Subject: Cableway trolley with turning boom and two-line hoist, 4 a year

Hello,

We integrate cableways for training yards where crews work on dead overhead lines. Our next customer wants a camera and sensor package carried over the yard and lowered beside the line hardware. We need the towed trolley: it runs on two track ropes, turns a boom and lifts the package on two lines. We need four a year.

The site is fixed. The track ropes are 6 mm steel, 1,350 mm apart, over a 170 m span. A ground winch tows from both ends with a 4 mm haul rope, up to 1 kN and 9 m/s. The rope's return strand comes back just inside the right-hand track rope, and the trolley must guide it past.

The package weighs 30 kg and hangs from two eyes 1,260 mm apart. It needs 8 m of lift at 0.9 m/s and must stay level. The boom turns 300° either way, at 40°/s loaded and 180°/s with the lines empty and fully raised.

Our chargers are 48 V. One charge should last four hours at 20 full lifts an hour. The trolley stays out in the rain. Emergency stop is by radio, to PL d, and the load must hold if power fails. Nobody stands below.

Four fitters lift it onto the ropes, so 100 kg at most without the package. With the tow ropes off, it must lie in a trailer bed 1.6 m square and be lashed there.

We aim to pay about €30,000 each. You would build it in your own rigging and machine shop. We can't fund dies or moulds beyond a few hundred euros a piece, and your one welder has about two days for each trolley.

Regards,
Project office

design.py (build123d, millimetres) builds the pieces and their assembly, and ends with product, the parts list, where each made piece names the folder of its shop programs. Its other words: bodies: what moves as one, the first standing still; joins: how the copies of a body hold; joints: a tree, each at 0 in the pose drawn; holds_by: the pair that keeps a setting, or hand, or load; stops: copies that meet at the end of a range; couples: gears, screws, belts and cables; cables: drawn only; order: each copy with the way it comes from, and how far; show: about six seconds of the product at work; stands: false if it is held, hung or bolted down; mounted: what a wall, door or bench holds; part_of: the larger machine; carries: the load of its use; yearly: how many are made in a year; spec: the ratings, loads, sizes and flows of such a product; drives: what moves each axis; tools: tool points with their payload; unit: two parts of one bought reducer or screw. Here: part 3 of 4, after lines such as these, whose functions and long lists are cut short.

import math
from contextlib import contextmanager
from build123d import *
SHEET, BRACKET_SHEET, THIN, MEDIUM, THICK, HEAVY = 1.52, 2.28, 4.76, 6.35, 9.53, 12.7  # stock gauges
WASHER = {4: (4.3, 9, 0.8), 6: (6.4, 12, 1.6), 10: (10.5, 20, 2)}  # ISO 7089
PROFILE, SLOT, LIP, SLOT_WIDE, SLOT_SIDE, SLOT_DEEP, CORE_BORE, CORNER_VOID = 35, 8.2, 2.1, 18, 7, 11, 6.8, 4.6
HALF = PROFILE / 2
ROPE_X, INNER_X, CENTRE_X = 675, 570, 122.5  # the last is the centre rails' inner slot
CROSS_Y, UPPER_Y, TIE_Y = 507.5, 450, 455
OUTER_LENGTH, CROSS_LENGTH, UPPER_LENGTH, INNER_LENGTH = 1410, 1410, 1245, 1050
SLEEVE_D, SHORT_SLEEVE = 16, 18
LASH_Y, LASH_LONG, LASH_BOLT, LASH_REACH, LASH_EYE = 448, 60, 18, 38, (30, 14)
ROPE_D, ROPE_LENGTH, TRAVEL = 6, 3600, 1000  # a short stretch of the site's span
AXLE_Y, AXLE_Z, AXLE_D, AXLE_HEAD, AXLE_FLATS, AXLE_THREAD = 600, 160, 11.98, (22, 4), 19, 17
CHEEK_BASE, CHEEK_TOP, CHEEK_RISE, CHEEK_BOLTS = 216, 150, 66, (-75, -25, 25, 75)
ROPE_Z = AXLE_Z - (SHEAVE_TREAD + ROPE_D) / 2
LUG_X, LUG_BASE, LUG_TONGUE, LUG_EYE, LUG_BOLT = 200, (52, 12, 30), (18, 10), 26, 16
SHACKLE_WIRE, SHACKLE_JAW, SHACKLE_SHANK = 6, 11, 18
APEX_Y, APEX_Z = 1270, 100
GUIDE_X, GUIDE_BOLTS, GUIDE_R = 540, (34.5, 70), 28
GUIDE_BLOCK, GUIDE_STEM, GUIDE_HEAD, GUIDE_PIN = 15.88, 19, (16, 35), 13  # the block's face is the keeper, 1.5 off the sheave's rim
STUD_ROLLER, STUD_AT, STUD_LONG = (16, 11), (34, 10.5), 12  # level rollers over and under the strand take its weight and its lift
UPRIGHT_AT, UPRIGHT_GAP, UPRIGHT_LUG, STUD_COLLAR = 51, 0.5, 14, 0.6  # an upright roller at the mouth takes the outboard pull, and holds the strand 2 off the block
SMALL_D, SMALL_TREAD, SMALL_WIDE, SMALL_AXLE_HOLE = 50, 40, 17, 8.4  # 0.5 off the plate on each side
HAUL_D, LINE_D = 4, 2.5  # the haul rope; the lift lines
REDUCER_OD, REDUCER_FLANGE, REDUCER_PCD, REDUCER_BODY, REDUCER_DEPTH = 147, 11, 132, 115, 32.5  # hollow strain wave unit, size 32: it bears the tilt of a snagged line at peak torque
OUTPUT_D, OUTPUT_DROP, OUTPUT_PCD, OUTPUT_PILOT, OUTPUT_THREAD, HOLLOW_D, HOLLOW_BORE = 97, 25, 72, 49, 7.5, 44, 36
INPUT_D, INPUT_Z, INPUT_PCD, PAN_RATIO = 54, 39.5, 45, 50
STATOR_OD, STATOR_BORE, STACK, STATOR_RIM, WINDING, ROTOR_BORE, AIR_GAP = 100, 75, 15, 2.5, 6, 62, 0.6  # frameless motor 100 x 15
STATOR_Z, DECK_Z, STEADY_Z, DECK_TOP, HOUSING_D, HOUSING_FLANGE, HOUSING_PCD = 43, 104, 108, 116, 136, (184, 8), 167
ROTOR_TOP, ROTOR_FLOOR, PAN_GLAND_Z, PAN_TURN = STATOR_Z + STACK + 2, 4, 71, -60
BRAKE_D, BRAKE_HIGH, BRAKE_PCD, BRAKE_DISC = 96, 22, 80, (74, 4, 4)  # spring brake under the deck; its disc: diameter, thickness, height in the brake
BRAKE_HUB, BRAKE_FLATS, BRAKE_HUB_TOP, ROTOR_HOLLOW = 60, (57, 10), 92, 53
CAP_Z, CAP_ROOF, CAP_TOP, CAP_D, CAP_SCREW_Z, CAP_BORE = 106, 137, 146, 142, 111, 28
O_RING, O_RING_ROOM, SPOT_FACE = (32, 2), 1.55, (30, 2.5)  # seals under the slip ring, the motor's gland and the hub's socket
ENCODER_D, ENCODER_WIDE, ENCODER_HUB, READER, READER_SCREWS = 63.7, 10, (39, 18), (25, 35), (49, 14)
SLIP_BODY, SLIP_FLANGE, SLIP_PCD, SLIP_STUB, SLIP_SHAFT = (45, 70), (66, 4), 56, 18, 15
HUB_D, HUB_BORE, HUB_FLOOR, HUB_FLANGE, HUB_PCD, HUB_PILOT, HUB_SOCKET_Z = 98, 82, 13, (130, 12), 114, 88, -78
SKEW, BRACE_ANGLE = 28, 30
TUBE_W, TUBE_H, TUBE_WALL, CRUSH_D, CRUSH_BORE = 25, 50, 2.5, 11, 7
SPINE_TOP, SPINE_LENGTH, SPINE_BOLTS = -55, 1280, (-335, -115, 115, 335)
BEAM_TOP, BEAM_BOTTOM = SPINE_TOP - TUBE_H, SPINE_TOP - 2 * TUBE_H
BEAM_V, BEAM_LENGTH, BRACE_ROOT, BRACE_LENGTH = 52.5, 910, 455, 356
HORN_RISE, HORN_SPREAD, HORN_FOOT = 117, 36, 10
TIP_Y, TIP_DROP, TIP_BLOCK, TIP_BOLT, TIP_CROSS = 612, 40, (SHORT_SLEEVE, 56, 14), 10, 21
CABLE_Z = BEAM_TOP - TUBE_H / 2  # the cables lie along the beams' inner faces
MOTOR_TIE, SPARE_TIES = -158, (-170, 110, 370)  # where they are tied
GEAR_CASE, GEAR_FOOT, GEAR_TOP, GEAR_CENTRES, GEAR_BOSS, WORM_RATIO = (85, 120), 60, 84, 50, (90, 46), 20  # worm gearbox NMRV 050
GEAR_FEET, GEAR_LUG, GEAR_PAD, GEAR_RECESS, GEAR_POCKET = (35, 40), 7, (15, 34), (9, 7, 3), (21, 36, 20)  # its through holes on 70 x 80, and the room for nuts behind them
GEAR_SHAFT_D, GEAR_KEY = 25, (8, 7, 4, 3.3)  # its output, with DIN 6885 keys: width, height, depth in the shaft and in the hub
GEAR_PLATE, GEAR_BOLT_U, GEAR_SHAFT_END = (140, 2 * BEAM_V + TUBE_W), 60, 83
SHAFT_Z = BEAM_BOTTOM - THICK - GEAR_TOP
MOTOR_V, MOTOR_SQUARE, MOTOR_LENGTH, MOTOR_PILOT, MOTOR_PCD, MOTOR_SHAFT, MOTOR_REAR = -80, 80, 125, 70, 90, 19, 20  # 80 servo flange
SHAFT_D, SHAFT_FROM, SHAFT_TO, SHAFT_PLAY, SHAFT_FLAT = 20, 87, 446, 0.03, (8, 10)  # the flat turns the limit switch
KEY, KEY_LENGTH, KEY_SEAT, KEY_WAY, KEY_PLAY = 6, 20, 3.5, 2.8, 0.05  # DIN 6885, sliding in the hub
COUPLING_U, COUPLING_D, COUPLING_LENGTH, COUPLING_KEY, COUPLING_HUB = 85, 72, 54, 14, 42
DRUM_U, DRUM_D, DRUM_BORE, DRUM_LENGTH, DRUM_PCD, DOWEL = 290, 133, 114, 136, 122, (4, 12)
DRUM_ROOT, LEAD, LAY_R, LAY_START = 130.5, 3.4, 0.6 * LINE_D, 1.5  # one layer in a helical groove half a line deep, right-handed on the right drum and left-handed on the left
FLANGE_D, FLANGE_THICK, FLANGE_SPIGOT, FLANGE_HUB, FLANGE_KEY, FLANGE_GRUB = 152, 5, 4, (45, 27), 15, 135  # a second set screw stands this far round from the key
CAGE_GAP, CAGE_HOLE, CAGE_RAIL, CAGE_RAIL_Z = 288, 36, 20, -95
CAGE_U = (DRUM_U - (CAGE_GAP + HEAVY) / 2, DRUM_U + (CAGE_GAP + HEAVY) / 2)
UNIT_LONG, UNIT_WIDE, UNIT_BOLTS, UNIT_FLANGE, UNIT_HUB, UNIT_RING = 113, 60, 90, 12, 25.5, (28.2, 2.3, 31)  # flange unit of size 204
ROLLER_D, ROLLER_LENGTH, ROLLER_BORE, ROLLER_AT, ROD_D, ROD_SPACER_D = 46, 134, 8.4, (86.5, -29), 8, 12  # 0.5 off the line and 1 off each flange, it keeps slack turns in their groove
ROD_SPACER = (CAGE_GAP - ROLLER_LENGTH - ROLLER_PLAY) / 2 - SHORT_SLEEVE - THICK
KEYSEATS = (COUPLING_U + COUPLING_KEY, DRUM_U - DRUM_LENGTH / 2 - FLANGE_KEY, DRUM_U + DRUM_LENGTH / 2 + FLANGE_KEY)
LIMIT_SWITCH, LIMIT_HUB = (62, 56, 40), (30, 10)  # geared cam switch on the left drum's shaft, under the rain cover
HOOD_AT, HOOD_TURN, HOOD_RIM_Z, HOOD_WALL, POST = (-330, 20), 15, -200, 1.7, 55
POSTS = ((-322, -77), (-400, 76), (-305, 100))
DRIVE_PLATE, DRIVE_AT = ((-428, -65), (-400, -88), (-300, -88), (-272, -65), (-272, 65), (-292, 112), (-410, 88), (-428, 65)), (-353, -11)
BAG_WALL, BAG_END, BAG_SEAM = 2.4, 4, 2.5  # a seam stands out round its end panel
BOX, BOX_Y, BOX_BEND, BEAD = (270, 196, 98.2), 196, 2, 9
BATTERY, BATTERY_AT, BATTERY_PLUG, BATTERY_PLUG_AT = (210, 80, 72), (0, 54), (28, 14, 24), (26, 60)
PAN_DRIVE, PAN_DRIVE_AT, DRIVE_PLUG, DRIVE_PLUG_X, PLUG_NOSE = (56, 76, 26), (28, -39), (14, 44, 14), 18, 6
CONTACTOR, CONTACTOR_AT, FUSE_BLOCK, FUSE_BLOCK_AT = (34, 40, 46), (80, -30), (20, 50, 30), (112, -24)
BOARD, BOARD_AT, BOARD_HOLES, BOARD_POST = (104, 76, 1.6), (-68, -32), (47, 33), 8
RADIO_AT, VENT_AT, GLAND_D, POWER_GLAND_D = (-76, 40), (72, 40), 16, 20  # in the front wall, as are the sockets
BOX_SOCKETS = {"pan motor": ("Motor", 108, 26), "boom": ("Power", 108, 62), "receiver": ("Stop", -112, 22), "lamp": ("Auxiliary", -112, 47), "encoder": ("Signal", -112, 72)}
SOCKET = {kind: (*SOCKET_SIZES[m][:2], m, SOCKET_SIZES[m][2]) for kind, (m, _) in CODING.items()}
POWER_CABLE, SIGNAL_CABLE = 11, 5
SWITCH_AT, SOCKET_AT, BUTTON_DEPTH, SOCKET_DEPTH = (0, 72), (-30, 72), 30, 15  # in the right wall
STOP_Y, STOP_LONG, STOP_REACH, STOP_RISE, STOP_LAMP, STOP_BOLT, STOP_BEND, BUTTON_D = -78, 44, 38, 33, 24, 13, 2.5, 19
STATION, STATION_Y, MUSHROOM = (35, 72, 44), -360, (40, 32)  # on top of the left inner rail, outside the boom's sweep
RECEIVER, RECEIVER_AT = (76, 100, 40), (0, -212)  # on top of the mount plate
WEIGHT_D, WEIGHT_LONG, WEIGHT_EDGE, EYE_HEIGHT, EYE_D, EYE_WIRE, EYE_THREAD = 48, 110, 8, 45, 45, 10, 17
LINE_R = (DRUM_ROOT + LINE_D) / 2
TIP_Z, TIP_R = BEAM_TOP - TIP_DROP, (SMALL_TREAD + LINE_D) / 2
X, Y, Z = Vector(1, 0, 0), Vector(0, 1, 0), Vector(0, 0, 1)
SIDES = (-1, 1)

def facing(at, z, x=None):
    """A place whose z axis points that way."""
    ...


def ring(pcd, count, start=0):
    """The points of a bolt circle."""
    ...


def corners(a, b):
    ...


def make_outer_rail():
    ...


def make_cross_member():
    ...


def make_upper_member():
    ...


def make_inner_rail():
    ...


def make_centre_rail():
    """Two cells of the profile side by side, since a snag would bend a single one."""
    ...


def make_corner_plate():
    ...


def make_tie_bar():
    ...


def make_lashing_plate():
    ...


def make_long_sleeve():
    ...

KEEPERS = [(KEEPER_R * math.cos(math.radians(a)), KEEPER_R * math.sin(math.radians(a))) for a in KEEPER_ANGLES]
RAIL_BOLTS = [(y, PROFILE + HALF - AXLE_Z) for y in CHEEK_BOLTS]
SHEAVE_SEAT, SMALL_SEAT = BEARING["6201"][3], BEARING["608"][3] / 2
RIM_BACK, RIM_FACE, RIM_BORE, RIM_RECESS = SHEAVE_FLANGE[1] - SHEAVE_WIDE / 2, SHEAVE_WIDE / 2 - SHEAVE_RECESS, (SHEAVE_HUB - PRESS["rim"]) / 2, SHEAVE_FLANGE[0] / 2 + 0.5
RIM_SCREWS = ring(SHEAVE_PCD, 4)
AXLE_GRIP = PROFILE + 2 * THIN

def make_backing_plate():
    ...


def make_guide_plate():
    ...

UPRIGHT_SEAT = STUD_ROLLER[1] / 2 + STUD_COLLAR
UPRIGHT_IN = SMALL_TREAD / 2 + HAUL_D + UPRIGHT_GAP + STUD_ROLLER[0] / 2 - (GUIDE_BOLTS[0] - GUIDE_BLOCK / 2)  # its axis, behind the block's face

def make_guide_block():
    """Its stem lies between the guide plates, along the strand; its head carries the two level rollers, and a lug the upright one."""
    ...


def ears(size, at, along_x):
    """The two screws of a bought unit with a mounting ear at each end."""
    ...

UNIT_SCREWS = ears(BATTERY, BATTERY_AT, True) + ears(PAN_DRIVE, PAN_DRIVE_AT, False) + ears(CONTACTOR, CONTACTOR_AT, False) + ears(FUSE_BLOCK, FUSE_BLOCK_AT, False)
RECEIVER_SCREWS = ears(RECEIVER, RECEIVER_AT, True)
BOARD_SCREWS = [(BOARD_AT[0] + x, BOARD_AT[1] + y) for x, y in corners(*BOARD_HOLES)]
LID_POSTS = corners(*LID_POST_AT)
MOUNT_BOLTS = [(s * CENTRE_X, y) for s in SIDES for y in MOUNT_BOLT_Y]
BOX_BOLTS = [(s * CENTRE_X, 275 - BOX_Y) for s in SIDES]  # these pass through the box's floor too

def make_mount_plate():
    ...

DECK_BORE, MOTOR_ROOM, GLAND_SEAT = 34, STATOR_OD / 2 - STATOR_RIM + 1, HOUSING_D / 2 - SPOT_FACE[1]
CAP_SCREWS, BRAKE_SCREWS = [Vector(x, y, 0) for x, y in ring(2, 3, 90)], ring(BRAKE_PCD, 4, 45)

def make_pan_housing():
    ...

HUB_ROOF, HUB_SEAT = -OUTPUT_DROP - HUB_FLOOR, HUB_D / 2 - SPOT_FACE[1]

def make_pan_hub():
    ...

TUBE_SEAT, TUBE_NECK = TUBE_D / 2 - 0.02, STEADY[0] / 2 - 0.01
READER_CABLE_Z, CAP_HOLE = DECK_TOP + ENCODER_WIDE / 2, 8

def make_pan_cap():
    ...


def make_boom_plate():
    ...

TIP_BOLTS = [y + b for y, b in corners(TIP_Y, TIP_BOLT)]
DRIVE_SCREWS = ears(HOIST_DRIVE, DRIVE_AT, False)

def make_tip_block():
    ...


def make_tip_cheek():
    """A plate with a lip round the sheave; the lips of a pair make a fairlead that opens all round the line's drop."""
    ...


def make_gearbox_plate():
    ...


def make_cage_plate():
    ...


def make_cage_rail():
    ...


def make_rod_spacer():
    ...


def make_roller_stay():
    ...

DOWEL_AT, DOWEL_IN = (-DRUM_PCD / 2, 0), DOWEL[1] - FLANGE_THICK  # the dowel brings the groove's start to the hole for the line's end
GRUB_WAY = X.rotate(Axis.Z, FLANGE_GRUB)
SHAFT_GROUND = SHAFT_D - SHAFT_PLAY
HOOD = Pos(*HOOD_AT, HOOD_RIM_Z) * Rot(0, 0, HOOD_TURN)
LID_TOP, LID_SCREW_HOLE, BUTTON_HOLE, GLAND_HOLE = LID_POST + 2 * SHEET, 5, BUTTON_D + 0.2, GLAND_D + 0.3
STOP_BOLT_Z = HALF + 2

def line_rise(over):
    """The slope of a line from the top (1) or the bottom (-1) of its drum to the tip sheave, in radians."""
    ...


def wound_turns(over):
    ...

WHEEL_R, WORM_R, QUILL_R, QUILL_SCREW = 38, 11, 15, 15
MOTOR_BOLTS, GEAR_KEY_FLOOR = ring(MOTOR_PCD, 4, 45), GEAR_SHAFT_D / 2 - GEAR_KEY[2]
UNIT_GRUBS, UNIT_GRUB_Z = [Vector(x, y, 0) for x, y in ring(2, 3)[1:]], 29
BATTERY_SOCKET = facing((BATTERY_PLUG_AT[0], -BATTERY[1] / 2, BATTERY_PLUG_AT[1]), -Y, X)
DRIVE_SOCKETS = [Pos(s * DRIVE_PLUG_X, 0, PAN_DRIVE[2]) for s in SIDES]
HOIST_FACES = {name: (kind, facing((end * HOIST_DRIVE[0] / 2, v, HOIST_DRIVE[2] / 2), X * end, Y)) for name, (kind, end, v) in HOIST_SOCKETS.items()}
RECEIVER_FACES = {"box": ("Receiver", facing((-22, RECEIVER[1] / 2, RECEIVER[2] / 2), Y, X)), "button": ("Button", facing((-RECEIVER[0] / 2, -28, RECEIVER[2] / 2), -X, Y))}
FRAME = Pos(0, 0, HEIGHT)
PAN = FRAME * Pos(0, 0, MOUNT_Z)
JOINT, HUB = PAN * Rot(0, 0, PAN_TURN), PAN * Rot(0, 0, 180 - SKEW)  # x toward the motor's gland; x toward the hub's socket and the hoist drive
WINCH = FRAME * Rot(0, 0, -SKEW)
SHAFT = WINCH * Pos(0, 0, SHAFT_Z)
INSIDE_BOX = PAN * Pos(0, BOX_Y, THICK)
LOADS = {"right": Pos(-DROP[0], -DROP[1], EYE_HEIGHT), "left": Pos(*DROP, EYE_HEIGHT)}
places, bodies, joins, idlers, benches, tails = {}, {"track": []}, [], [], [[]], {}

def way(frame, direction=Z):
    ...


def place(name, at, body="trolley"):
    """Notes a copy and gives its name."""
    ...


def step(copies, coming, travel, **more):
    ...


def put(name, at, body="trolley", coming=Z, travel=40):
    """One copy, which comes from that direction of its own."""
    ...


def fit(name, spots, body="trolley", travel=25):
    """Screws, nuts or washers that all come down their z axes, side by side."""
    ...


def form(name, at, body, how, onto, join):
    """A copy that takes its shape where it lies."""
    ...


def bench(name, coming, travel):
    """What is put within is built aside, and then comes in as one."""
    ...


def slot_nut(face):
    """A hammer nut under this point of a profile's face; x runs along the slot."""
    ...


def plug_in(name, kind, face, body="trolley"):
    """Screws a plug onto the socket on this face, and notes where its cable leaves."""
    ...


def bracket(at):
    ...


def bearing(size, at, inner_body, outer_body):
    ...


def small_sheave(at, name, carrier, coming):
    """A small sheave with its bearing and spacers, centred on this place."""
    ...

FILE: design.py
def small_axle(at, carrier):
    grip = SHORT_SLEEVE / 2 + THIN
    put("Button screw M8x40", at * facing(-Z * grip, -Z), carrier, travel=45)
    put("Lock nut M8", at * Pos(0, 0, grip), carrier, travel=14)


def sleeved_bolts(faces, screw):
    """Crush sleeves, washers and screws at these points of a tube's face."""
    fit("Crush sleeve", [at * Pos(0, 0, TUBE_WALL - TUBE_H) for at in faces], "boom", 55)
    fit("Washer M6", faces, "boom", 5)
    fit(screw, [at * Pos(0, 0, WASHER[6][2]) for at in faces], "boom", 70)


def hang(name, at, bolts):
    """A plate that stands off the underside of the inner rails on two sleeves."""
    faces = [at * Pos(x, y, -PROFILE) * Rot(0, 0, 90) for x, y in bolts]
    for face in faces:
        slot_nut(face)
    fit("Long sleeve", faces)
    put(name, at)
    fit("Washer M6", [face * Pos(0, 0, PROFILE + THIN) for face in faces])
    fit("Screw M6x50", [face * Pos(0, 0, PROFILE + THIN + WASHER[6][2]) for face in faces], travel=55)


def build_frame():
    for s in SIDES:
        put("Cross member", FRAME * facing((0, s * CROSS_Y, HALF), X, Y), coming=Y)
    for name, x, half in (("Inner rail", -INNER_X, HALF), ("Centre rail", -CENTRE_X - HALF, PROFILE), ("Centre rail", CENTRE_X + HALF, PROFILE), ("Inner rail", INNER_X, HALF)):
        put(name, FRAME * facing((x, 0, PROFILE + HALF), -Y, X), coming=Y)
        for side, y in corners(1, CROSS_Y):
            bracket(FRAME * facing((x + side * half, y, PROFILE), Z, X * side))
    for s in SIDES:
        put("Upper member", FRAME * facing((0, s * UPPER_Y, 2 * PROFILE + HALF), X, Y), coming=Y)
        for x, side in corners(INNER_X, 1) + [(-CENTRE_X - PROFILE, -1), (CENTRE_X + PROFILE, 1)]:
            bracket(FRAME * facing((x + side * HALF, s * UPPER_Y, 2 * PROFILE), -Z, X * side))
    for k, s in enumerate(SIDES):
        with bench(f"side rail {k + 1}", Z, 60):
            put("Outer rail", FRAME * facing((s * ROPE_X, 0, PROFILE + HALF), -Y, X), coming=Y)
            for end in SIDES:
                build_housing(s * ROPE_X, end * AXLE_Y, f"track sheave {2 * k + 1 + (end > 0)}")
        for y, side in corners(CROSS_Y, 1):
            bracket(FRAME * facing((s * ROPE_X, y + side * HALF, PROFILE), -Z, Y * side))
    under = [FRAME * facing((x, y, 0), -Z, X) for x, y in corners(ROPE_X, CROSS_Y)]
    over = [FRAME * Pos(x, y, 2 * PROFILE) for x, y in corners(ROPE_X, CROSS_Y)]
    fit("Corner plate", under)
    for at in over:
        put("Corner plate", at, coming=Y * -math.copysign(1, at.position.Y), travel=70)
    fit("Button screw M8x90", [at * Pos(0, 0, THIN) for at in under], travel=95)
    fit("Lock nut M8", [at * Pos(0, 0, THIN) for at in over])
    for s in SIDES:
        hang("Tie bar", FRAME * facing((0, s * TIE_Y, 0), -Z, X), [(side * CENTRE_X, 0) for side in SIDES])
    for x, y in corners(INNER_X, LASH_Y):
        hang("Lashing plate", FRAME * facing((x, y, 0), -Z, X * -x), [(0, side * LASH_BOLT) for side in SIDES])


def build_housing(x, y, name):
    at = FRAME * facing((x, y, AXLE_Z), -X, -Y)  # z along the axle, toward its nut; y up
    head, nut = at * facing(-Z * AXLE_GRIP / 2, -Z, X), at * Pos(0, 0, AXLE_GRIP / 2)
    put("Cheek", at * Pos(0, 0, HALF), coming=Y)
    put("Cheek", at * Pos(0, 0, -AXLE_GRIP / 2), coming=Y)
    fit("Button screw M6x55", [head * Pos(a, -b) for a, b in RAIL_BOLTS], travel=56)
    fit("Lock nut M6", [nut * Pos(a, b) for a, b in RAIL_BOLTS], travel=12)
    with bench(name, Z, 160):
        hub = put("Sheave hub", at, name)
        for z in (-SHEAVE_SEAT, 0):
            joins.append([bearing("6201", at * Pos(0, 0, z), "trolley", name)[1], hub, "press"])
        joins.append([put("Circlip 32", at * Pos(0, 0, SHEAVE_SEAT), name), hub, "snap"])
        joins.append([put("Track sheave", at, name), hub, "press"])
        fit("Washer M4", [at * Pos(a, b, RIM_FACE) for a, b in RIM_SCREWS], name, 6)
        fit("Button screw M4x25", [at * Pos(a, b, RIM_FACE + WASHER[4][2]) for a, b in RIM_SCREWS], name, 30)
        for s in SIDES:
            put("Axle spacer", at * facing(Z * s * SHEAVE_SEAT, Z * s))
    put("Axle", at * Pos(0, 0, -AXLE_GRIP / 2), coming=-Z, travel=65)
    put("Lock nut M12", nut, travel=18)
    for a, b in KEEPERS:
        put("Long sleeve", at * Pos(a, b, -HALF), coming=Y if b > 0 else X * -math.copysign(1, y), travel=130)
    fit("Button screw M8x55", [head * Pos(a, -b) for a, b in KEEPERS], travel=56)
    fit("Lock nut M8", [nut * Pos(a, b) for a, b in KEEPERS], travel=12)
    rail = f"Outer rail-{1 + (x > 0)}"
    joins.append([put("End cap", FRAME * facing((x, math.copysign(OUTER_LENGTH / 2, y), PROFILE + HALF), Y * y, X)), rail, "press"])
    idlers.append((name, "trolley", at))


def shackle_place(x, end):
    """On the lug's eye, with the bow toward the bridle's apex."""
    y = end * (CROSS_Y + HALF + LUG_EYE)
    return FRAME * facing((x, y, HALF), Z, (-x, end * APEX_Y - y, 0))


def build_towing_gear():
    for x, end in corners(LUG_X, 1):
        put("Bridle lug", FRAME * facing((x, end * (CROSS_Y + HALF), HALF), Z, X * end), coming=Y)
        back = FRAME * facing((x, end * (CROSS_Y - HALF), HALF), -Y * end, X)
        put("Backing plate", back)
        fit("Screw M8x50", [back * Pos(s * LUG_BOLT, 0, MEDIUM) for s in SIDES], travel=56)
        put("Shackle", shackle_place(x, end), coming=X)
        put("Shackle pin", shackle_place(x, end) * Pos(0, 0, SHACKLE_JAW / 2 + SHACKLE_WIRE))
    for k, s in enumerate(SIDES):
        faces = [FRAME * facing((GUIDE_X + x, s * CROSS_Y, 0), -Z, X) for x in GUIDE_BOLTS]
        at = FRAME * Pos(GUIDE_X, s * CROSS_Y, GUIDE_Z)
        for face in faces:
            slot_nut(face)
        fit("Short sleeve", faces)
        hand = at * Rot(90 - 90 * s, 0, 0)  # y toward the span
        block = hand * facing((GUIDE_BOLTS[0] - GUIDE_BLOCK / 2, 0, 0), X, Y)
        lower, upper = [hand * Pos(0, 0, side * (SHORT_SLEEVE + THIN) / 2 - THIN / 2) for side in (-s, s)]
        with bench(f"return guide {k + 1}", -Z, 40):
            put("Guide plate", lower)
            small_sheave(at, f"guide sheave {k + 1}", "trolley", Z)
            put("Short sleeve", at * Pos(GUIDE_BOLTS[1], 0, -SHORT_SLEEVE / 2))
            with bench(f"guide block {k + 1}", Y * s, 60):
                put("Guide block", block)
                seats = [*[facing((STUD_AT[0], side * STUD_AT[1], 0), -Z) for side in SIDES], facing((UPRIGHT_AT, UPRIGHT_SEAT, UPRIGHT_IN), -Y)]
                for n, seat in enumerate(seats):
                    stud, name = block * seat, f"guide roller {len(seats) * k + n + 1}"
                    step([place("Roller stud", stud), place("Stud roller", stud, name)], way(stud), 20)
                    idlers.append((name, "trolley", stud))
            put("Guide plate", upper, coming=Z * s)
            small_axle(at, "trolley")
            put("Screw M4x35", at * facing((GUIDE_BOLTS[0], -s * GUIDE_PIN, -SHORT_SLEEVE / 2 - THIN), -Z))
            put("Lock nut M4", at * Pos(GUIDE_BOLTS[0], -s * GUIDE_PIN, SHORT_SLEEVE / 2 + THIN))
        fit("Screw M6x55", [face * Pos(0, 0, 2 * (THIN + SHORT_SLEEVE)) for face in faces], travel=60)

def build_pan_joint():
    for x, y in MOUNT_BOLTS + [(x, y + BOX_Y) for x, y in BOX_BOLTS]:
        slot_nut(PAN * facing((x, y, 0), Z, Y))
    put("Mount plate", PAN)
    fit("Screw M6x16", [PAN * Pos(x, y, THICK) for x, y in MOUNT_BOLTS])
    motor, brake = JOINT * Pos(0, 0, STATOR_Z), JOINT * Pos(0, 0, DECK_Z - BRAKE_HIGH)
    with bench("pan joint", Z, 150):
        housing = put("Pan housing", JOINT)
        step([place("Pan brake", brake), place("Pan brake disc", brake, "pan rotor")], -Z, 110)
        fit("Screw M4x20", [JOINT * Pos(x, y, DECK_TOP) for x, y in BRAKE_SCREWS])
        step([place("Pan stator", motor), place("Pan windings", motor)], -Z, 70)
        joins.append(["Pan stator-1", housing, "glue"])
        with bench("reducer", -Z, 100):
            hung = Rot(180, 0, 0)
            step([place("Reducer housing", JOINT * hung), place("Reducer output", HUB * hung, "boom"), place("Reducer input", JOINT * hung, "pan rotor")], Z, 70)
            with bench("rotor", Z, 20):
                joins.append([put("Rotor hub", JOINT, "pan rotor"), put("Pan rotor", motor, "pan rotor", -Z), "glue"])
            fit("Screw M4x8", [JOINT * Pos(x, y, INPUT_Z + ROTOR_FLOOR) for x, y in ring(INPUT_PCD, 6)], "pan rotor", 60)
        fit("Screw M5x20", [JOINT * facing((x, y, -REDUCER_FLANGE), -Z) for x, y in ring(REDUCER_PCD, 12)], travel=40)
        with bench("hub", -Z, 180):
            hub, tube = put("Pan hub", HUB, "boom"), put("Cable tube", HUB, "boom", -Z, 270)
        fit("Screw M5x20", [HUB * facing((x, y, HUB_ROOF), -Z) for x, y in ring(OUTPUT_PCD, 12)], "boom", 110)
        inner, outer = bearing("6805", JOINT * Pos(0, 0, STEADY_Z), "boom", "trolley")
        joins.extend([[hub, tube, "glue"], [inner, tube, "press"], [outer, housing, "glue"]])  # retaining compound, which lets go when warmed
        encoder = JOINT * Pos(0, 0, DECK_TOP + 0.3)
        put("Encoder ring", encoder, "boom")
        for side in (X, Y):
            put("Set screw M4x6", encoder * facing(side * (TUBE_NECK + 6) + Z * (ENCODER_WIDE + 4), side), "boom", travel=10)
        put("Encoder reader", JOINT * Pos(0, 0, DECK_TOP) * Rot(0, 0, -90))
        fit("Screw M3x12", [JOINT * Pos(s * READER_SCREWS[1], -READER_SCREWS[0], DECK_TOP + ENCODER_WIDE - 3.2) for s in SIDES])
        joins.append([put("Cable bush", JOINT * facing((0, -CAP_D / 2, READER_CABLE_Z), -Y, X), coming=Y, travel=15), put("Pan cap", JOINT, travel=45), "press"])
        for side in CAP_SCREWS:
            put("Button screw M4x8", JOINT * facing(side * CAP_D / 2 + Z * CAP_SCREW_Z, side), travel=10)
        put("O-ring", JOINT * Pos(0, 0, CAP_TOP - O_RING_ROOM / 2))
        step([place("Slip ring body", JOINT * Pos(0, 0, CAP_TOP)), place("Slip ring rotor", HUB * Pos(0, 0, CAP_TOP), "boom")], Z, 30)
        fit("Screw M3x8", [JOINT * Pos(x, y, CAP_TOP + SLIP_FLANGE[1]) for x, y in ring(SLIP_PCD, 3)], travel=80)
        put("Power gland", JOINT * facing((GLAND_SEAT, 0, PAN_GLAND_Z), X))
        put("Power socket", HUB_SOCKET, "boom")  # the rotor lead's contacts click into it from inside the hub
    fit("Screw M6x16", [PAN * Pos(x, y, THICK + HOUSING_FLANGE[1]) for x, y in ring(HOUSING_PCD, 6, 30)])
    put("Boom plate", FRAME * Pos(0, 0, SPINE_TOP), "boom", -Z)
    fit("Screw M6x20", [FRAME * facing((x, y, SPINE_TOP), -Z) for x, y in ring(HUB_PCD, 6)], "boom")


def build_controls():
    floor = INSIDE_BOX * Pos(0, 0, SHEET)

    def front(x, z):
        return INSIDE_BOX * facing((x, -BOX[1] / 2, z), -Y, X)

    def through_wall(name, at, nut):
        put(name, at, travel=35)
        put(nut, at * facing(-Z * SHEET, -Z, X), travel=32 if nut == "Button nut" else 16)

    with bench("control box", Z, 110):
        box = put("Control box", INSIDE_BOX)
        for kind, x, z in BOX_SOCKETS.values():
            through_wall(f"{kind} socket", front(x, z), "Socket nut" if SOCKET[kind][0] == POWER_GLAND_D else "Gland nut")
        through_wall("Radio", front(*RADIO_AT), "Gland nut")
        through_wall("Vent", front(*VENT_AT), "Gland nut")
        for k, (i, j) in enumerate(((-1, -1), (1, -1), (1, 1), (-1, 1))):
            form("Corner bead", floor * Pos(i * (BOX[0] / 2 - SHEET), j * (BOX[1] / 2 - SHEET)) * Rot(0, 0, 90 * k), "trolley", "poured", box, "glue")
    fit("Screw M6x18", [floor * Pos(x, y) for x, y in BOX_BOLTS])  # these and all other screws through the floor are bedded in sealant
    for name, at in (("Battery", BATTERY_AT), ("Pan drive", PAN_DRIVE_AT), ("Contactor", CONTACTOR_AT), ("Fuse block", FUSE_BLOCK_AT)):
        put(name, floor * Pos(*at), travel=110)
    fit("Screw M4x12", [floor * Pos(x, y, 3) for x, y in UNIT_SCREWS])
    fit("Board standoff", [floor * Pos(x, y) for x, y in BOARD_SCREWS])
    put("Control board", floor * Pos(*BOARD_AT, BOARD_POST), travel=110)
    fit("Screw M3x6", [floor * Pos(x, y, BOARD_POST + BOARD[2]) for x, y in BOARD_SCREWS])
    through_wall("Charging socket", INSIDE_BOX * facing((BOX[0] / 2, *SOCKET_AT), X, Y), "Gland nut")
    through_wall("Main switch", INSIDE_BOX * facing((BOX[0] / 2, *SWITCH_AT), X, Y), "Button nut")
    fit("Lid post", [floor * Pos(x, y) for x, y in LID_POSTS])
    for at in DRIVE_SOCKETS:
        joins.append([put("Drive plug", floor * Pos(*PAN_DRIVE_AT) * at, travel=10), "Pan drive-1", "press"])
    joins.append([put("Battery plug", floor * Pos(*BATTERY_AT) * BATTERY_SOCKET, travel=10), "Battery-1", "press"])
    lid = INSIDE_BOX * facing((0, 0, LID_TOP), -Z, X)
    with bench("lid", Z, 50):
        joins.append([put("Box lid", lid), put("Lid gasket", lid * Pos(0, 0, SHEET), travel=50), "glue"])  # self-adhesive, closed-cell EPDM
    fit("Sealing washer M4", [INSIDE_BOX * Pos(x, y, LID_TOP) for x, y in LID_POSTS])
    fit("Button screw M4x8", [INSIDE_BOX * Pos(x, y, LID_TOP + WASHER[4][2]) for x, y in LID_POSTS])
    for name, (kind, x, z) in BOX_SOCKETS.items():
        plug_in(f"box {name}", kind, front(x, z))


def build_stops():
    receiver = PAN * Pos(*RECEIVER_AT, THICK)
    put("Stop receiver", receiver)
    fit("Screw M4x12", [PAN * Pos(x, y, THICK + 3) for x, y in RECEIVER_SCREWS])
    for name, (kind, face) in RECEIVER_FACES.items():
        plug_in(f"receiver {name}", kind, receiver * face)
    faces = [STATION_AT * facing((x, y, 0), Z, Y) for x, y in ears(STATION, (0, 0), False)]
    for face in faces:
        slot_nut(face)
    put("Stop button", STATION_AT)
    fit("Screw M6x10", [face * Pos(0, 0, 3) for face in faces])
    faces = [STOP * facing((0, s * STOP_BOLT, STOP_BOLT_Z), X, Y) for s in SIDES]
    for face in faces:
        slot_nut(face)
    put("Stop bracket", STOP, coming=X)
    fit("Screw M6x10", [face * Pos(0, 0, BRACKET_SHEET) for face in faces])
    put("Stop lamp", STOP * facing((STOP_LAMP, 0, 0), -Z), travel=45)
    put("Button nut", STOP * Pos(STOP_LAMP, 0, BRACKET_SHEET), travel=45)


def build_weldment():
    spine = put("Spine", FRAME * Pos(0, 0, SPINE_TOP - TUBE_H / 2), "boom")
    beams = [put("Winch beam", WINCH * Pos(0, s * BEAM_V, BEAM_TOP - TUBE_H / 2) * Rot(0, 0, 90), "boom", -Z) for s in SIDES]
    joins.extend([spine, beam, "weld"] for beam in beams)  # TIG fillets, as are all of the boom's seams
    for turn, beam in zip((0, 180), beams):
        brace = put("Brace", FRAME * Rot(0, 0, turn) * Pos(TUBE_W / 2, -BRACE_ROOT, SPINE_TOP - TUBE_H / 2) * Rot(0, 0, -BRACE_ANGLE), "boom")
        tie = put("End tie", WINCH * Rot(0, 0, turn) * facing((BEAM_LENGTH / 2, 0, BEAM_TOP - TUBE_H / 2), X, Y), "boom")
        joins.extend([[brace, spine, "weld"], [brace, beam, "weld"], *([tie, other, "weld"] for other in beams)])
    plate = put("Drive plate", WINCH * Pos(0, 0, BEAM_TOP), "boom")
    joins.extend([plate, beam, "weld"] for beam in beams)


def build_cage(half, name, barrel_name, winding_name):
    """One drum between its plates; half has x along the shaft, outward."""
    def on_shaft(u, outward=1):
        return half * facing((u, 0, 0), X * outward, Z)  # x up, where the keys lie

    def across(u, v=0, z=0):
        return half * facing((u, v, z), X, Y)

    inner, outer = DRUM_U - CAGE_GAP / 2, DRUM_U + CAGE_GAP / 2

    def end_plate(u, inward):
        with bench(f"{name} plate at {u:.0f}", way(half, -X * inward), 70):
            put("Cage plate", across(u - HEAVY * (inward > 0)), "boom")
            step([place("Flange unit", on_shaft(u, inward), "boom"), place("Flange unit ring", on_shaft(u, inward), "drums")], way(half, X * inward), 30)
            seats = [on_shaft(u, inward) * Pos(s * UNIT_BOLTS / 2, 0, UNIT_FLANGE) for s in SIDES]
            fit("Washer M10", seats, "boom")
            fit("Bolt M10x25", [at * Pos(0, 0, WASHER[10][2]) for at in seats], "boom", 30)
        for side in UNIT_GRUBS:
            put("Set screw M6x5", on_shaft(u, inward) * facing(side * (SHAFT_GROUND / 2 + 5) + Z * UNIT_GRUB_Z, side), "drums", travel=8)

    def key(u):
        put("Key", half * Pos(u, 0, SHAFT_D / 2 - KEY_SEAT), "drums", travel=10)

    def end_screws(u, outward):
        put("Button screw M6x30", half * facing((u, 0, CAGE_RAIL_Z), X * outward), "boom", travel=32)
        put("Button screw M4x20", half * facing((u, *ROLLER_AT), X * outward), "boom", travel=22)

    put("Drum shaft", on_shaft(0), "drums")
    flanges = [on_shaft(DRUM_U + s * DRUM_LENGTH / 2, s) for s in SIDES]
    start = on_shaft(DRUM_U - DRUM_LENGTH / 2)
    key(KEYSEATS[1])  # the drum is built up on its shaft, which lines up the two bores and keyways before the screws are tightened
    put("Drum flange", flanges[0], "drums", travel=150)
    with bench(f"{name} barrel", way(half, X), 240):
        barrel = put(barrel_name, start, "drums")
        joins.append([put("Dowel", start * Pos(*DOWEL_AT, -FLANGE_THICK), "drums", -Z, 15), barrel, "press"])
    key(KEYSEATS[2])
    put("Drum flange", flanges[1], "drums", travel=100)
    for flange in flanges:
        fit("Screw M4x16", [flange * Pos(x, y, FLANGE_THICK) for x, y in ring(DRUM_PCD, 4, 45)], "drums")
    fit("Set screw M6x8", [half * Pos(DRUM_U + s * (DRUM_LENGTH / 2 + FLANGE_KEY + 2), 0, KEY_TOP + 8) for s in SIDES], "drums")
    for flange in flanges:
        put("Set screw M6x12", flange * facing(GRUB_WAY * (SHAFT_GROUND / 2 + 12) + Z * (FLANGE_KEY + 2), GRUB_WAY), "drums", travel=15)
    form(winding_name, start, "drums", "wound", barrel, "linked")
    end_plate(inner, 1)
    end_plate(outer, -1)
    key(KEYSEATS[0])
    roller = across(DRUM_U - ROLLER_LENGTH / 2, *ROLLER_AT)
    with bench(f"{name} roller frame", way(half, (Y - Z).normalized()), 80):
        put("Roller rod", across(DRUM_U, *ROLLER_AT), "boom")
        put("Roller", roller, f"{name} roller", travel=220)
        idlers.append((f"{name} roller", "boom", roller))
        for s, u in ((-1, inner + SHORT_SLEEVE), (1, outer - SHORT_SLEEVE - THICK)):
            put("Rod spacer", across(u + THICK if s < 0 else u - ROD_SPACER, *ROLLER_AT), "boom", Z * s, 90)
            put("Roller stay", across(u), "boom", Z * s)
            put("Short sleeve", across(u - SHORT_SLEEVE if s < 0 else u + THICK, *ROLLER_AT), "boom", Z * s)
        put("Cage rail", across(DRUM_U, 0, CAGE_RAIL_Z), "boom", travel=CAGE_GAP)
    end_screws(inner - HEAVY, -1)
    end_screws(outer + HEAVY, 1)


def build_tip(turn, name):
    top = FRAME * Rot(0, 0, turn) * Pos(0, -TIP_Y, BEAM_TOP) * Rot(0, 0, -SKEW)
    axle = top * facing((0, 0, -TIP_DROP), X, Y)
    with bench(f"{name} pulley", -Z, 30):
        put("Tip cheek", axle * Pos(0, 0, -SHORT_SLEEVE / 2 - THIN), "boom")
        put("Tip block", top, "boom", X)
        small_sheave(axle, f"{name} tip sheave", "boom", Z)
        put("Tip cheek", axle * Pos(0, 0, SHORT_SLEEVE / 2 + THIN) * Rot(0, 180, 0), "boom", -Z)
        small_axle(axle, "boom")
        grip, high = SHORT_SLEEVE / 2 + THIN, TIP_DROP - TIP_BLOCK[2] / 2
        fit("Screw M4x35", [axle * facing((s * TIP_CROSS, high, -grip), -Z) for s in SIDES], "boom", 40)
        fit("Lock nut M4", [axle * Pos(s * TIP_CROSS, high, grip) for s in SIDES], "boom")


def build_boom():
    with bench("boom", -Z, 120):
        build_weldment()
        with bench("hoist gear", -Z, 40):
            step([place("Gearbox case", SHAFT, "boom"), place("Gearbox output", SHAFT * facing((0, 0, 0), X, Z), "drums"), place("Gearbox worm", MOTOR, "worm")], Z, 40)
            put("Gearbox plate", SHAFT * Pos(0, 0, GEAR_TOP), "boom")
            for u, v in corners(*GEAR_FEET):
                put("Lock nut M8", SHAFT * facing((u, v, GEAR_TOP - GEAR_LUG), -Z, X * u), "boom", X, 20)
            fit("Countersunk screw M8x30", [SHAFT * Pos(u, v, GEAR_TOP + THICK) for u, v in corners(*GEAR_FEET)], "boom", 35)
            step([place("Hoist motor", MOTOR, "boom"), place("Hoist motor shaft", MOTOR, "worm")], way(MOTOR, -Z), 45)
            fit("Screw M6x16", [MOTOR * facing((x, y, -8), -Z) for x, y in MOTOR_BOLTS], "boom")
            put("Set screw M6x5", MOTOR * facing((-MOTOR_SHAFT / 2 - 5, 0, QUILL_SCREW), -X), "worm", travel=25)
            for s in SIDES:
                put("Gearbox key", SHAFT * Pos(s * (COUPLING_U - COUPLING_KEY), 0, GEAR_KEY_FLOOR), "drums", travel=10)
                put("Coupling", SHAFT * facing((s * COUPLING_U, 0, 0), X * s, Z), "drums")
                put("Set screw M6x8", SHAFT * Pos(s * (COUPLING_U - COUPLING_KEY), 0, GEAR_KEY_FLOOR + GEAR_KEY[1] + 8), "drums", travel=30)
        sleeved_bolts([WINCH * Pos(u, v, BEAM_TOP) for u, v in corners(GEAR_BOLT_U, BEAM_V)], "Screw M6x60")
        for half, name, barrel, winding in zip(HALVES, LOADS, ("Drum barrel", "Left drum barrel"), WINDINGS):
            with bench(f"{name} cage", way(half, X), 40):
                build_cage(half, name, barrel, winding)
            sleeved_bolts([half * Pos(u, s * BEAM_V, BEAM_TOP - SHAFT_Z) for u in CAGE_U for s in SIDES], "Screw M6x65")
            put("Set screw M6x8", half * Pos(KEYSEATS[0], 0, KEY_TOP + 8), "drums", travel=30)
        step([place("Limit switch", LIMIT, "boom"), place("Limit switch hub", LIMIT, "drums")], way(LIMIT), 30)
        fit("Screw M4x12", [LIMIT * Pos(x, y, 3) for x, y in ears(LIMIT_SWITCH, (0, 0), True)], "boom")
        for turn, name in ((0, "right"), (180, "left")):
            build_tip(turn, name)
        sleeved_bolts([FRAME * Pos(0, y, SPINE_TOP) for y in TIP_BOLTS], "Screw M6x60")
        for k, turn in enumerate((0, 180)):
            joins.append([put("Tube plug", FRAME * Rot(0, 0, turn) * facing((0, -SPINE_LENGTH / 2, SPINE_TOP - TUBE_H / 2), -Y, X), "boom"), "Spine-1", "press"])
            joins.append([put("Tube plug", places["Brace"][k] * facing((0, BRACE_LENGTH, 0), Y, X), "boom", travel=15), f"Brace-{k + 1}", "press"])
        deck = WINCH * Pos(0, 0, BEAM_TOP + THICK)
        put("Hoist drive", deck * Pos(*DRIVE_AT), "boom")
        fit("Screw M4x12", [deck * Pos(u, v, 3) for u, v in DRIVE_SCREWS], "boom")
        for name, (kind, face) in HOIST_FACES.items():
            plug_in(f"hoist {name}", kind, deck * Pos(*DRIVE_AT) * face, "boom")
        for tie, u, s in (("Motor cable tie", MOTOR_TIE, -1), *(("Cable tie", u, 1) for u in SPARE_TIES)):
            form(tie, WINCH * facing((u, s * BEAM_V, CABLE_Z), X * -s, Y * -s), "boom", "tied", f"Winch beam-{1 + (s > 0)}", "tie")
        fit("Cover post", [deck * Pos(u, v) for u, v in POSTS], "boom")
        put("Rain cover", WINCH * HOOD, "boom", travel=320)  # before the boom is lifted, as a centre rail would be in its way
        fit("Washer M6", [deck * Pos(u, v, POST + HOOD_WALL) for u, v in POSTS], "boom")
        fit("Button screw M6x12", [deck * Pos(u, v, POST + HOOD_WALL + WASHER[6][2]) for u, v in POSTS], "boom")
    horn, *plain = [FRAME * facing((0, y, BEAM_TOP), -Z, X) for y in SPINE_BOLTS]
    sleeved_bolts(plain, "Screw M6x60")
    put("Crush sleeve", horn * Pos(0, 0, TUBE_WALL - TUBE_H), "boom", travel=55)
    put("Lashing horn", FRAME * facing((0, SPINE_BOLTS[0] + HEAVY / 2, BEAM_TOP), -Y, X), "boom", -Y, 130)
    put("Washer M6", horn * Pos(0, 0, HORN_FOOT), "boom")
    put("Screw M6x70", horn * Pos(0, 0, HORN_FOOT + WASHER[6][2]), "boom", travel=75)
    plug_in("hub", "Power", HUB_SOCKET, "boom")  # the one plug that parts the boom from the trolley
    rear = SHAFT * facing((0, MOTOR_V - MOTOR_LENGTH - BAG_END, GEAR_CENTRES), Y, X)
    put("Motor cover", rear, "boom", -Z, 140)
    fit("Button screw M4x10", [rear * facing((x, y, 0), -Z) for x, y in corners(MOTOR_REAR, MOTOR_REAR)], "boom")


def build_rigging():
    for x in (-ROPE_X, ROPE_X):
        rope = put("Track rope", FRAME * facing((x, 0, ROPE_Z), Y), "track", travel=ROPE_LENGTH)
        for s in SIDES:
            joins.append([put("Buffer", FRAME * facing((x, s * (AXLE_Y + CHEEK_BASE / 2 + TRAVEL), ROPE_Z), Y * s), "track", travel=120), rope, "clamp"])
    for side, at in LOADS.items():
        put("Line weight", at, f"{side} load", -Z)
        put("Eye bolt", at * Pos(0, 0, WEIGHT_LONG), f"{side} load")
        put("Eye bolt", at * facing((0, 0, 0), -Z, X), f"{side} load")


GUIDE_Z, KEY_TOP = -THIN - 1.5 * SHORT_SLEEVE, SHAFT_D / 2 - KEY_SEAT + KEY
STOP = FRAME * Pos(-CENTRE_X - PROFILE - HALF, STOP_Y, PROFILE + HALF - STOP_BOLT_Z) * Rot(0, 0, 180)
STATION_AT, HUB_SOCKET = FRAME * Pos(-INNER_X, STATION_Y, 2 * PROFILE), HUB * facing((HUB_SEAT, 0, HUB_SOCKET_Z), X, Y)
MOTOR = SHAFT * facing((0, MOTOR_V, GEAR_CENTRES), Y, Z)
HALVES, WINDINGS = [SHAFT, SHAFT * Rot(0, 0, 180)], ("Winding", "Left winding")
LIMIT = HALVES[1] * facing((CAGE_U[1] + HEAVY / 2, 0, 0), X, Y)

build_frame()
build_towing_gear()
build_pan_joint()
build_controls()
build_stops()
build_boom()
build_rigging()


# ---------------------------------------------------------------- ropes and wiring
def run(body, frame, *points):
    return [(body, (frame * Pos(x, y, z)).position, Vector(way(frame, Vector(heading[0]))) if heading else None) for x, y, z, *heading in points]


def cable(d, finish, *runs):
    """A cable through these points; where a point has no direction, it heads from the one before to the next."""
    stops, through = [stop for r in runs for stop in r], []
    for k, (body, at, heading) in enumerate(stops):
        heading = stops[min(k + 1, len(stops) - 1)][1] - stops[max(k - 1, 0)][1] if heading is None else heading
        through.append([body, [round(c, 2) for c in at], [round(c, 4) for c in heading.normalized()]])
    return {"d": d, "finish": finish, "through": through}


def bridle(x, end):
    """One leg: a spliced eye on the shackle, a dark sleeve, and bare rope to the apex."""
    at, apex = shackle_place(x, end), (FRAME * Pos(0, end * APEX_Y, APEX_Z)).position
    bow = SHACKLE_SHANK + SHACKLE_JAW / 2 - 2
    splice = (at * Pos(bow + 58, 0, 2)).position
    sleeve = splice + (apex - splice) * 0.3
    eye = run("trolley", at, (bow + 58, 0, 2, (-1, 0.2, 0)), (bow + 11, 9, 0, -X), (bow, 0, 0, -Y), (bow + 11, -9, 0, X), (bow + 58, 0, 2, (1, 0.2, 0)))
    return [cable(3, BLACK_CORD, eye), cable(7, BLACK_CORD, run("trolley", Pos(), splice, sleeve)), cable(HAUL_D, GREY_CORD, run("trolley", Pos(), sleeve, apex))]


def lift_line(half, over, side):
    """From the top or the bottom of a drum, over a tip sheave and down to its weight."""
    skew = math.radians(SKEW)
    drum, tip = Vector(DRUM_U - DRUM_LENGTH / 2 + LAY_START + wound_turns(over) * LEAD, 0, 0), Vector(TIP_Y * math.sin(skew), -TIP_Y * math.cos(skew), TIP_Z - SHAFT_Z)
    up = Vector(0, math.sin(line_rise(over)), math.cos(line_rise(over)))
    leaves, meets = drum + up * over * LINE_R, tip + up * TIP_R
    drop, between = (*(tip - Y * TIP_R), -Z), (up - Y).normalized()
    return [cable(LINE_D, WHITE_CORD, run("boom", half, (*leaves, meets - leaves), (*meets, meets - leaves), (*(tip + between * TIP_R), X.cross(between)), drop)),
            cable(LINE_D, WHITE_CORD, run("boom", half, drop), run(f"{side} load", LOADS[side], (0, 0, WEIGHT_LONG + EYE_HEIGHT, -Z)))]


BLACK_CORD, GREY_CORD, WHITE_CORD, JACKET, RED_WIRE = "black rubber", "#8a8a88 plastic", "#e6e3d8 plastic", "black rubber", "#c0281e plastic"
RETURN_X, RETURN_ENDS = GUIDE_X + (SMALL_TREAD + HAUL_D) / 2, (465, 548)
BOARD_TOP, DRIVE_PLUG_TOP, CONTACTOR_TOP, FUSE_TOP = SHEET + BOARD_POST + BOARD[2], SHEET + PAN_DRIVE[2] + DRIVE_PLUG[2], SHEET + CONTACTOR[2], SHEET + FUSE_BLOCK[2]
BATTERY_TAIL, BATTERY_Z, WALL = BATTERY_AT[1] - BATTERY[1] / 2 - BATTERY_PLUG[2], SHEET + BATTERY_PLUG_AT[1], -BOX[1] / 2
POWER_V, SIGNAL_V = [BEAM_V - (TUBE_W + d) / 2 - 0.1 for d in (POWER_CABLE, SIGNAL_CABLE)]
FUSE_END, MOTOR_Z = FUSE_BLOCK_AT[1] - FUSE_BLOCK[1] / 2, SHAFT_Z + GEAR_CENTRES
SLOT_Y, SLOT_Z = HALF - UPPER_Y - 6, 2 * PROFILE + HALF  # within the near upper member's inner slot
PLUGS = {"supply": (36, 28), "contactor": (14, 28), "pan": (45, 6), "boom": (45, -15), "radio": (-6, -30), "receiver": (-30, -30), "lamp": (-32, 29), "link": (-14, 29)}  # on the control board
STRAP_KNOT = (-222, 150, -106)  # the cover's strap and its tie are knotted under the left brace, inboard of the lift line's sweep
ROPES = [
    *[c for x, end in corners(LUG_X, 1) for c in bridle(x, end)],
    *[cable(HAUL_D, GREY_CORD, run("trolley", FRAME, (0, s * APEX_Y, APEX_Z), (0, s * (APEX_Y + 450), APEX_Z + 15))) for s in SIDES],  # haul rope, cut short of the winch
    cable(HAUL_D, GREY_CORD, run("trolley", FRAME, *[(RETURN_X, s * CROSS_Y, GUIDE_Z) for s in SIDES])),  # its return strand, between the guides and beyond them
    *[cable(HAUL_D, GREY_CORD, run("trolley", FRAME, (RETURN_X, s * CROSS_Y, GUIDE_Z)), run("track", FRAME, (x, s * ROPE_LENGTH / 2, GUIDE_Z))) for s, x in zip(SIDES, RETURN_ENDS)],
    *lift_line(HALVES[0], 1, "right"), *lift_line(HALVES[1], -1, "left"),
    cable(11, BLACK_CORD, run("boom", WINCH, (*STRAP_KNOT, (0.2, 0.4, -1)), (-212, 200, -240), (-257, 218, -330), (-314, 231, -450), (-355, 238, -515), (-374, 247, -560))),  # the cover's strap
    cable(4, JACKET, run("boom", WINCH, (-120, 66, -150, (0, 1, -0.6)), (-140, 170, -230), (-190, 235, -275), (-215, 205, -200), (*STRAP_KNOT, (0, -0.3, 1)))),  # its tie
]


def plug(name, heading):
    return (BOARD_AT[0] + PLUGS[name][0], BOARD_AT[1] + PLUGS[name][1], BOARD_TOP + 1, heading)


def behind(name):
    """The back of a socket in the box's front wall."""
    _, x, z = BOX_SOCKETS[name]
    return (x, WALL + 8, z, Y)


def tail(name, outward=1):
    """Where a cable leaves (1) or enters (-1) its plug."""
    body, at = tails[name]
    return run(body, at, (0, 0, 0, Z * outward))


def in_box(d, finish, *points):
    return cable(d, finish, run("trolley", INSIDE_BOX, *points))


# Supply rails and wiring
#   48 V, 50 A from the battery (10 Ah, with its protection and a 60 A fuse), by 10 mm2 through the contactor to the fuse block. From there:
#     20 A by 2.5 mm2 to the pan drive (peak 20 A); 30 A by 4 mm2, the box's socket, the slip ring's two 30 A ways and the hub's socket to the hoist drive (peak 30 A).
#   48 V, 3 A from the battery's fused auxiliary output to the control board, which feeds the stop receiver, the contactor's coil, both brakes and the lamp.
#   Precharge: at every start a relay on the board charges both drives through 33 ohm, a diode and the fuse block's 3 A fuse (1.7 A at most; about 2 mF in 0.3 s).
#     The controller closes the contactor once the link is past 85% of the battery and rises less than 0.3 V in 50 ms, and gives up after 0.5 s. A stop takes the feed from both coils.
#   5 V, 0.5 A: made on the control board, for the controller, the RS-485 driver and the radio.
#   The main switch works the pack's on/off input; the charging socket leads to its charging input (4 A).
# Pan motor (3 x 2.5 mm2), its Hall sensors and its brake: pan drive, by the cable through the housing's gland. Pan encoder: pan drive's BiSS input.
# Hoist motor (3 x 2.5 mm2) and its brake: hoist drive, by one cable; its encoder by a second. A third takes two spare inputs to the open cage.
# Limit switch: hoist drive. Two cams, from 250 before each end on, hold the lift to 0.1 m/s toward that end, so that a stop from full speed (111) ends short of it.
#   Two final cams, 50 past each end, change the hoist's brake and torque-off input over from SAFE to BACK, which is dead in normal running.
# Back-out: while the spring-return key on the operator's transmitter is held, the stop receiver joins BACK to SAFE. The hoist then creeps, and only away from the end
#   whose slow cam is open, until the final cam resets. Every stop still acts, since BACK has no feed but SAFE.
# Stop: the stop button, the mushroom on the operator's transmitter or the loss of its signal trips the stop receiver, without the controller.
#   Its instant contact drops GO, and both drives ramp down, the hoist at half of gravity, so that the lines stay taut, and the pan by 60 degrees a second each second.
#   After 0.5 s one delayed contact drops SAFE. After 3.5 s the second drops the contactor, and the third drops TURN. SAFE and TURN also pass the contactor's auxiliary contact.
#   SAFE is the only feed of the hoist's brake coil and safe-torque-off input, so a sinking load that feeds its drive cannot hold the brake off. TURN is the only feed of the pan's. The lamp shows TURN.
# RS-485, its ground, GO and TURN run from the board to the pan drive; RS-485, its ground, GO, SAFE and BACK run through the slip ring's six 2 A ways to the hoist drive.
#   The pair has 120 ohm at the board and in the hoist drive; 560 ohm to each rail holds it at 250 mV when idle.
WIRING = [
    in_box(6, RED_WIRE, (35, BATTERY_TAIL, BATTERY_Z, -Y), (55, -40, 74, (0.9, -0.4, 0.1)), (84, -42, CONTACTOR_TOP, -Z)),  # battery plus
    in_box(6, JACKET, (26, BATTERY_TAIL, BATTERY_Z, -Y), (45, -43, 82, (0.8, -0.5, 0.3)), (84, -50, 77, (0.8, 0, -0.6)), (112, -42, FUSE_TOP, -Z)),  # battery minus
    in_box(6, RED_WIRE, (72, -16, CONTACTOR_TOP, Z), (92, -16, CONTACTOR_TOP + 20, X), (112, -16, CONTACTOR_TOP, -Z), (112, -16, FUSE_TOP, -Z)),  # switched plus
    in_box(7, JACKET, (108, FUSE_END, 12, -Y), (86, -83, 42, (-0.5, -0.3, 0.8)), (77, -87, 53, (-0.7, -0.2, 0.7)), (50, -67, 65, (-0.3, 0.9, -0.3)), (46, -50, DRIVE_PLUG_TOP, -Z)),  # pan drive's supply
    in_box(7, JACKET, behind("pan motor"), (93, -64, 42, (-0.7, 0.2, 0.7)), (65, -51, 65, (-0.6, 0.7, 0.3)), (46, -24, DRIVE_PLUG_TOP, -Z)),
    *[in_box(4, finish, (x + 3, FUSE_END, 26, -Y), (x + 1, -70, 43, Z), (x, WALL + 8, 60, -Y)) for x, finish in ((108, RED_WIRE), (113, JACKET))],  # hoist drive's supply
    in_box(3, JACKET, (BOX[0] / 2 - BUTTON_DEPTH, *SWITCH_AT, -X), (56, 4, 82, -X), (35, 4, BATTERY_Z + BATTERY_PLUG[1] / 2, -Z)),  # main switch
    in_box(4, JACKET, (BOX[0] / 2 - SOCKET_DEPTH, *SOCKET_AT, -X), (90, -25, 86, (-0.9, 0.3, 0.2)), (41, -5, 88, (-0.9, 0.4, -0.3)), (22, 2, BATTERY_Z + BATTERY_PLUG[1] / 2, -Z)),  # charging socket
    in_box(3, JACKET, (17, BATTERY_TAIL, BATTERY_Z, -Y), (1, -22, 57, (-0.9, 0.1, -0.4)), (-27, -8, 39, (-0.5, 0.3, -0.8)), plug("supply", -Z)),
    in_box(4, JACKET, plug("contactor", Z), (-35, -12, 52, (0.7, -0.2, 0.7)), (20, -24, 77, (1, -0.1, -0.1)), (70, -29, CONTACTOR_TOP, -Z)),
    in_box(2, RED_WIRE, plug("link", Z), (-66, -4, 46, (0.7, 0, 0.7)), (0, -10, 43, X), (50, 6, 36, X), (96, 4, 40, (1, -0.3, 0)), (110, -4, FUSE_TOP, -Z)),  # precharge
    in_box(4, JACKET, plug("pan", Z), (-9, -29, 56, (1, -0.1, 0.2)), (10, -30, DRIVE_PLUG_TOP, -Z)),
    in_box(4, JACKET, plug("boom", Z), (-3, -58, 53, (0.8, -0.2, 0.6)), (70, -66, 72, (1, 0.1, -0.1)), (104, WALL + 8, 63, -Y)),
    in_box(3, JACKET, (RADIO_AT[0], WALL + 8, RADIO_AT[1], Y), (-75, -75, 31, (0, 0.6, -0.8)), plug("radio", -Z)),
    in_box(4, JACKET, behind("receiver"), (-109, -77, 26, (0.5, 0.8, 0.3)), plug("receiver", -Z)),

    in_box(3, JACKET, behind("lamp"), (-104, -23, 39, (0.1, 0.9, -0.4)), plug("lamp", -Z)),
    in_box(4, JACKET, behind("encoder"), (-79, -66, 73, (0.9, 0.4, 0)), (-12, -51, 62, (0.9, 0.2, -0.4)), (10, -48, DRIVE_PLUG_TOP, -Z)),
    cable(SIGNAL_CABLE, JACKET, run("trolley", STATION_AT, (0, -STATION[1] / 2, 28, -Y)),
          run("trolley", FRAME, (-545, -424, 88, (0.9, -0.5, 0)), (-490, SLOT_Y, SLOT_Z, X), (-190, SLOT_Y, SLOT_Z, X), (-135, -415, 86, (0.6, 0.8, -0.1)), (-CENTRE_X, -350, 73, Y), (-118, -275, 95, (0.3, 0.9, 0.2))),
          tail("receiver button", -1)),  # stop button
    cable(SIGNAL_CABLE, JACKET, tail("receiver box"), run("trolley", PAN, (-37, -90, 29, (-0.9, 0.5, 0)), (-95, -42, 27, (-0.4, 0.9, 0))), tail("box receiver", -1)),
    cable(SIGNAL_CABLE, JACKET, run("trolley", STOP, (STOP_LAMP, 0, BUTTON_DEPTH, Z)), run("trolley", PAN, (-142, -32, 28, (0.3, 0.8, 0.5))), tail("box lamp", -1)),
    cable(SIGNAL_CABLE, JACKET, run("trolley", JOINT, (0, -ENCODER_D / 2 - READER[0] - 4.2, READER_CABLE_Z, -Y), (0, -CAP_D / 2 - 4, READER_CABLE_Z, -Y)),
          run("trolley", PAN, (-101, -22, 105, (-0.5, 0.8, -0.4))), tail("box encoder", -1)),
    cable(POWER_CABLE, JACKET, run("trolley", JOINT, (STATOR_BORE / 2 + 4, 0, PAN_GLAND_Z - 1, X), (GLAND_SEAT - 8, 0, PAN_GLAND_Z, X), (GLAND_SEAT + 27, 0, PAN_GLAND_Z, X)),
          run("trolley", PAN, (94, -97, 55, (0.8, 0.4, -0.4))), tail("box pan motor", -1)),
    cable(3, JACKET, run("trolley", JOINT, (BRAKE_HUB / 2 + 3, 14, DECK_Z - BRAKE_HIGH, -Z), (STATOR_BORE / 2 + 4, 0, PAN_GLAND_Z - 1, (0.5, -0.8, 0)))),  # the brake's pair joins it
    cable(POWER_CABLE, JACKET, run("trolley", JOINT, (SLIP_BODY[0] / 2, 0, CAP_TOP + SLIP_BODY[1] - 12, X)), run("trolley", PAN, (63, -49, 159, (0.5, 0, -0.8)), (96, -22, 101, (0.4, 0.5, -0.8))),
          tail("box boom", -1)),  # to the slip ring
    cable(POWER_CABLE, JACKET, run("boom", HUB, (0, 0, CAP_TOP - SLIP_STUB, -Z), (0, 0, HUB_SOCKET_Z + HUB_SEAT - 10, -Z), (HUB_SEAT - 8, 0, HUB_SOCKET_Z, X))),  # from the slip ring
    cable(POWER_CABLE, JACKET, tail("hub"), tail("hoist supply", -1)),
    cable(POWER_CABLE, JACKET, tail("hoist motor"), run("boom", WINCH, (-198, -30, -101, (0.4, -0.1, -0.9)), (MOTOR_TIE - 4, -POWER_V, CABLE_Z + 5, X), (-128, -POWER_V, CABLE_Z + 5, X), (-92, -POWER_V, -161, -Z), (-92, -71, MOTOR_Z, -Y),
                                                        (-MOTOR_SQUARE / 2, -125, MOTOR_Z, X))),
    cable(SIGNAL_CABLE, JACKET, tail("hoist encoder"), run("boom", WINCH, (-233, -42, -92, (0.6, 0.5, -0.6)), (-213, -36, -120, (0.6, 0, -0.8)), (-180, -SIGNAL_V, CABLE_Z - 6, X), (-135, -SIGNAL_V, CABLE_Z - 6, X),
                                                           (-108, -SIGNAL_V, -172, -Z), (-97, -71, -211, (0.2, -1, -0.1)), (-75, -146, -203, (0.5, -0.8, 0)), (-MOTOR_SQUARE / 2, -170, MOTOR_Z, X))),
    cable(SIGNAL_CABLE, JACKET, tail("hoist limits"), run("boom", WINCH, (-470, 0, -105, -Z)), run("boom", LIMIT, (0, LIMIT_SWITCH[1] / 2, LIMIT_SWITCH[2] / 2, -Y))),
    cable(SIGNAL_CABLE, JACKET, tail("hoist spare"), run("boom", WINCH, (-222, 27, -100, (0.8, 0, -0.6)), (-176, SIGNAL_V, CABLE_Z, X), (384, SIGNAL_V, CABLE_Z, X),
                                                         (418, 30, -156), (424, 54, -186), (426, 96, -226), (431, 107, -272), (431, 105, -300, -Z))),
    *[c for path in (((431, 105, -300, -Z), (433, 112, -380), (438, 120, -398, (0.4, 0.9, -0.3))), ((431, 105, -300, -Z), (428, 104, -400), (414, 100, -480), (420, 106, -512, (0.4, 0.5, -0.8))))
      for c in (cable(3, JACKET, run("boom", WINCH, *path)), cable(7, JACKET, run("boom", WINCH, path[-1], (*(Vector(path[-1][:3]) + Vector(path[-1][3]) * 24), path[-1][3]))))],  # two spare leads with plugs
]


def copies(name, piece):
    return [at * piece for at in places[name]]


if __name__ == "__main__":
    assembly = Compound(children=[
        *copies("Outer rail", make_outer_rail()),  # Outer rail
        *copies("Cross member", make_cross_member()),  # Cross member
        *copies("Upper member", make_upper_member()),  # Upper member
        *copies("Inner rail", make_inner_rail()),  # Inner rail
        *copies("Centre rail", make_centre_rail()),  # Centre rail
        *copies("Corner plate", make_corner_plate()),  # Corner plate
        *copies("Tie bar", make_tie_bar()),  # Tie bar
        *copies("Lashing plate", make_lashing_plate()),  # Lashing plate
        *copies("Long sleeve", make_long_sleeve()),  # Long sleeve
        *copies("Backing plate", make_backing_plate()),  # Backing plate
        *copies("Guide plate", make_guide_plate()),  # Guide plate
        *copies("Guide block", make_guide_block()),  # Guide block
        *copies("Mount plate", make_mount_plate()),  # Mount plate
        *copies("Pan housing", make_pan_housing()),  # Pan housing
        *copies("Pan hub", make_pan_hub()),  # Pan hub
        *copies("Pan cap", make_pan_cap()),  # Pan cap
        *copies("Boom plate", make_boom_plate()),  # Boom plate
        *copies("Tip block", make_tip_block()),  # Tip block
        *copies("Tip cheek", make_tip_cheek()),  # Tip cheek
        *copies("Gearbox plate", make_gearbox_plate()),  # Gearbox plate
        *copies("Cage plate", make_cage_plate()),  # Cage plate
        *copies("Cage rail", make_cage_rail()),  # Cage rail
        *copies("Rod spacer", make_rod_spacer()),  # Rod spacer
        *copies("Roller stay", make_roller_stay()),  # Roller stay
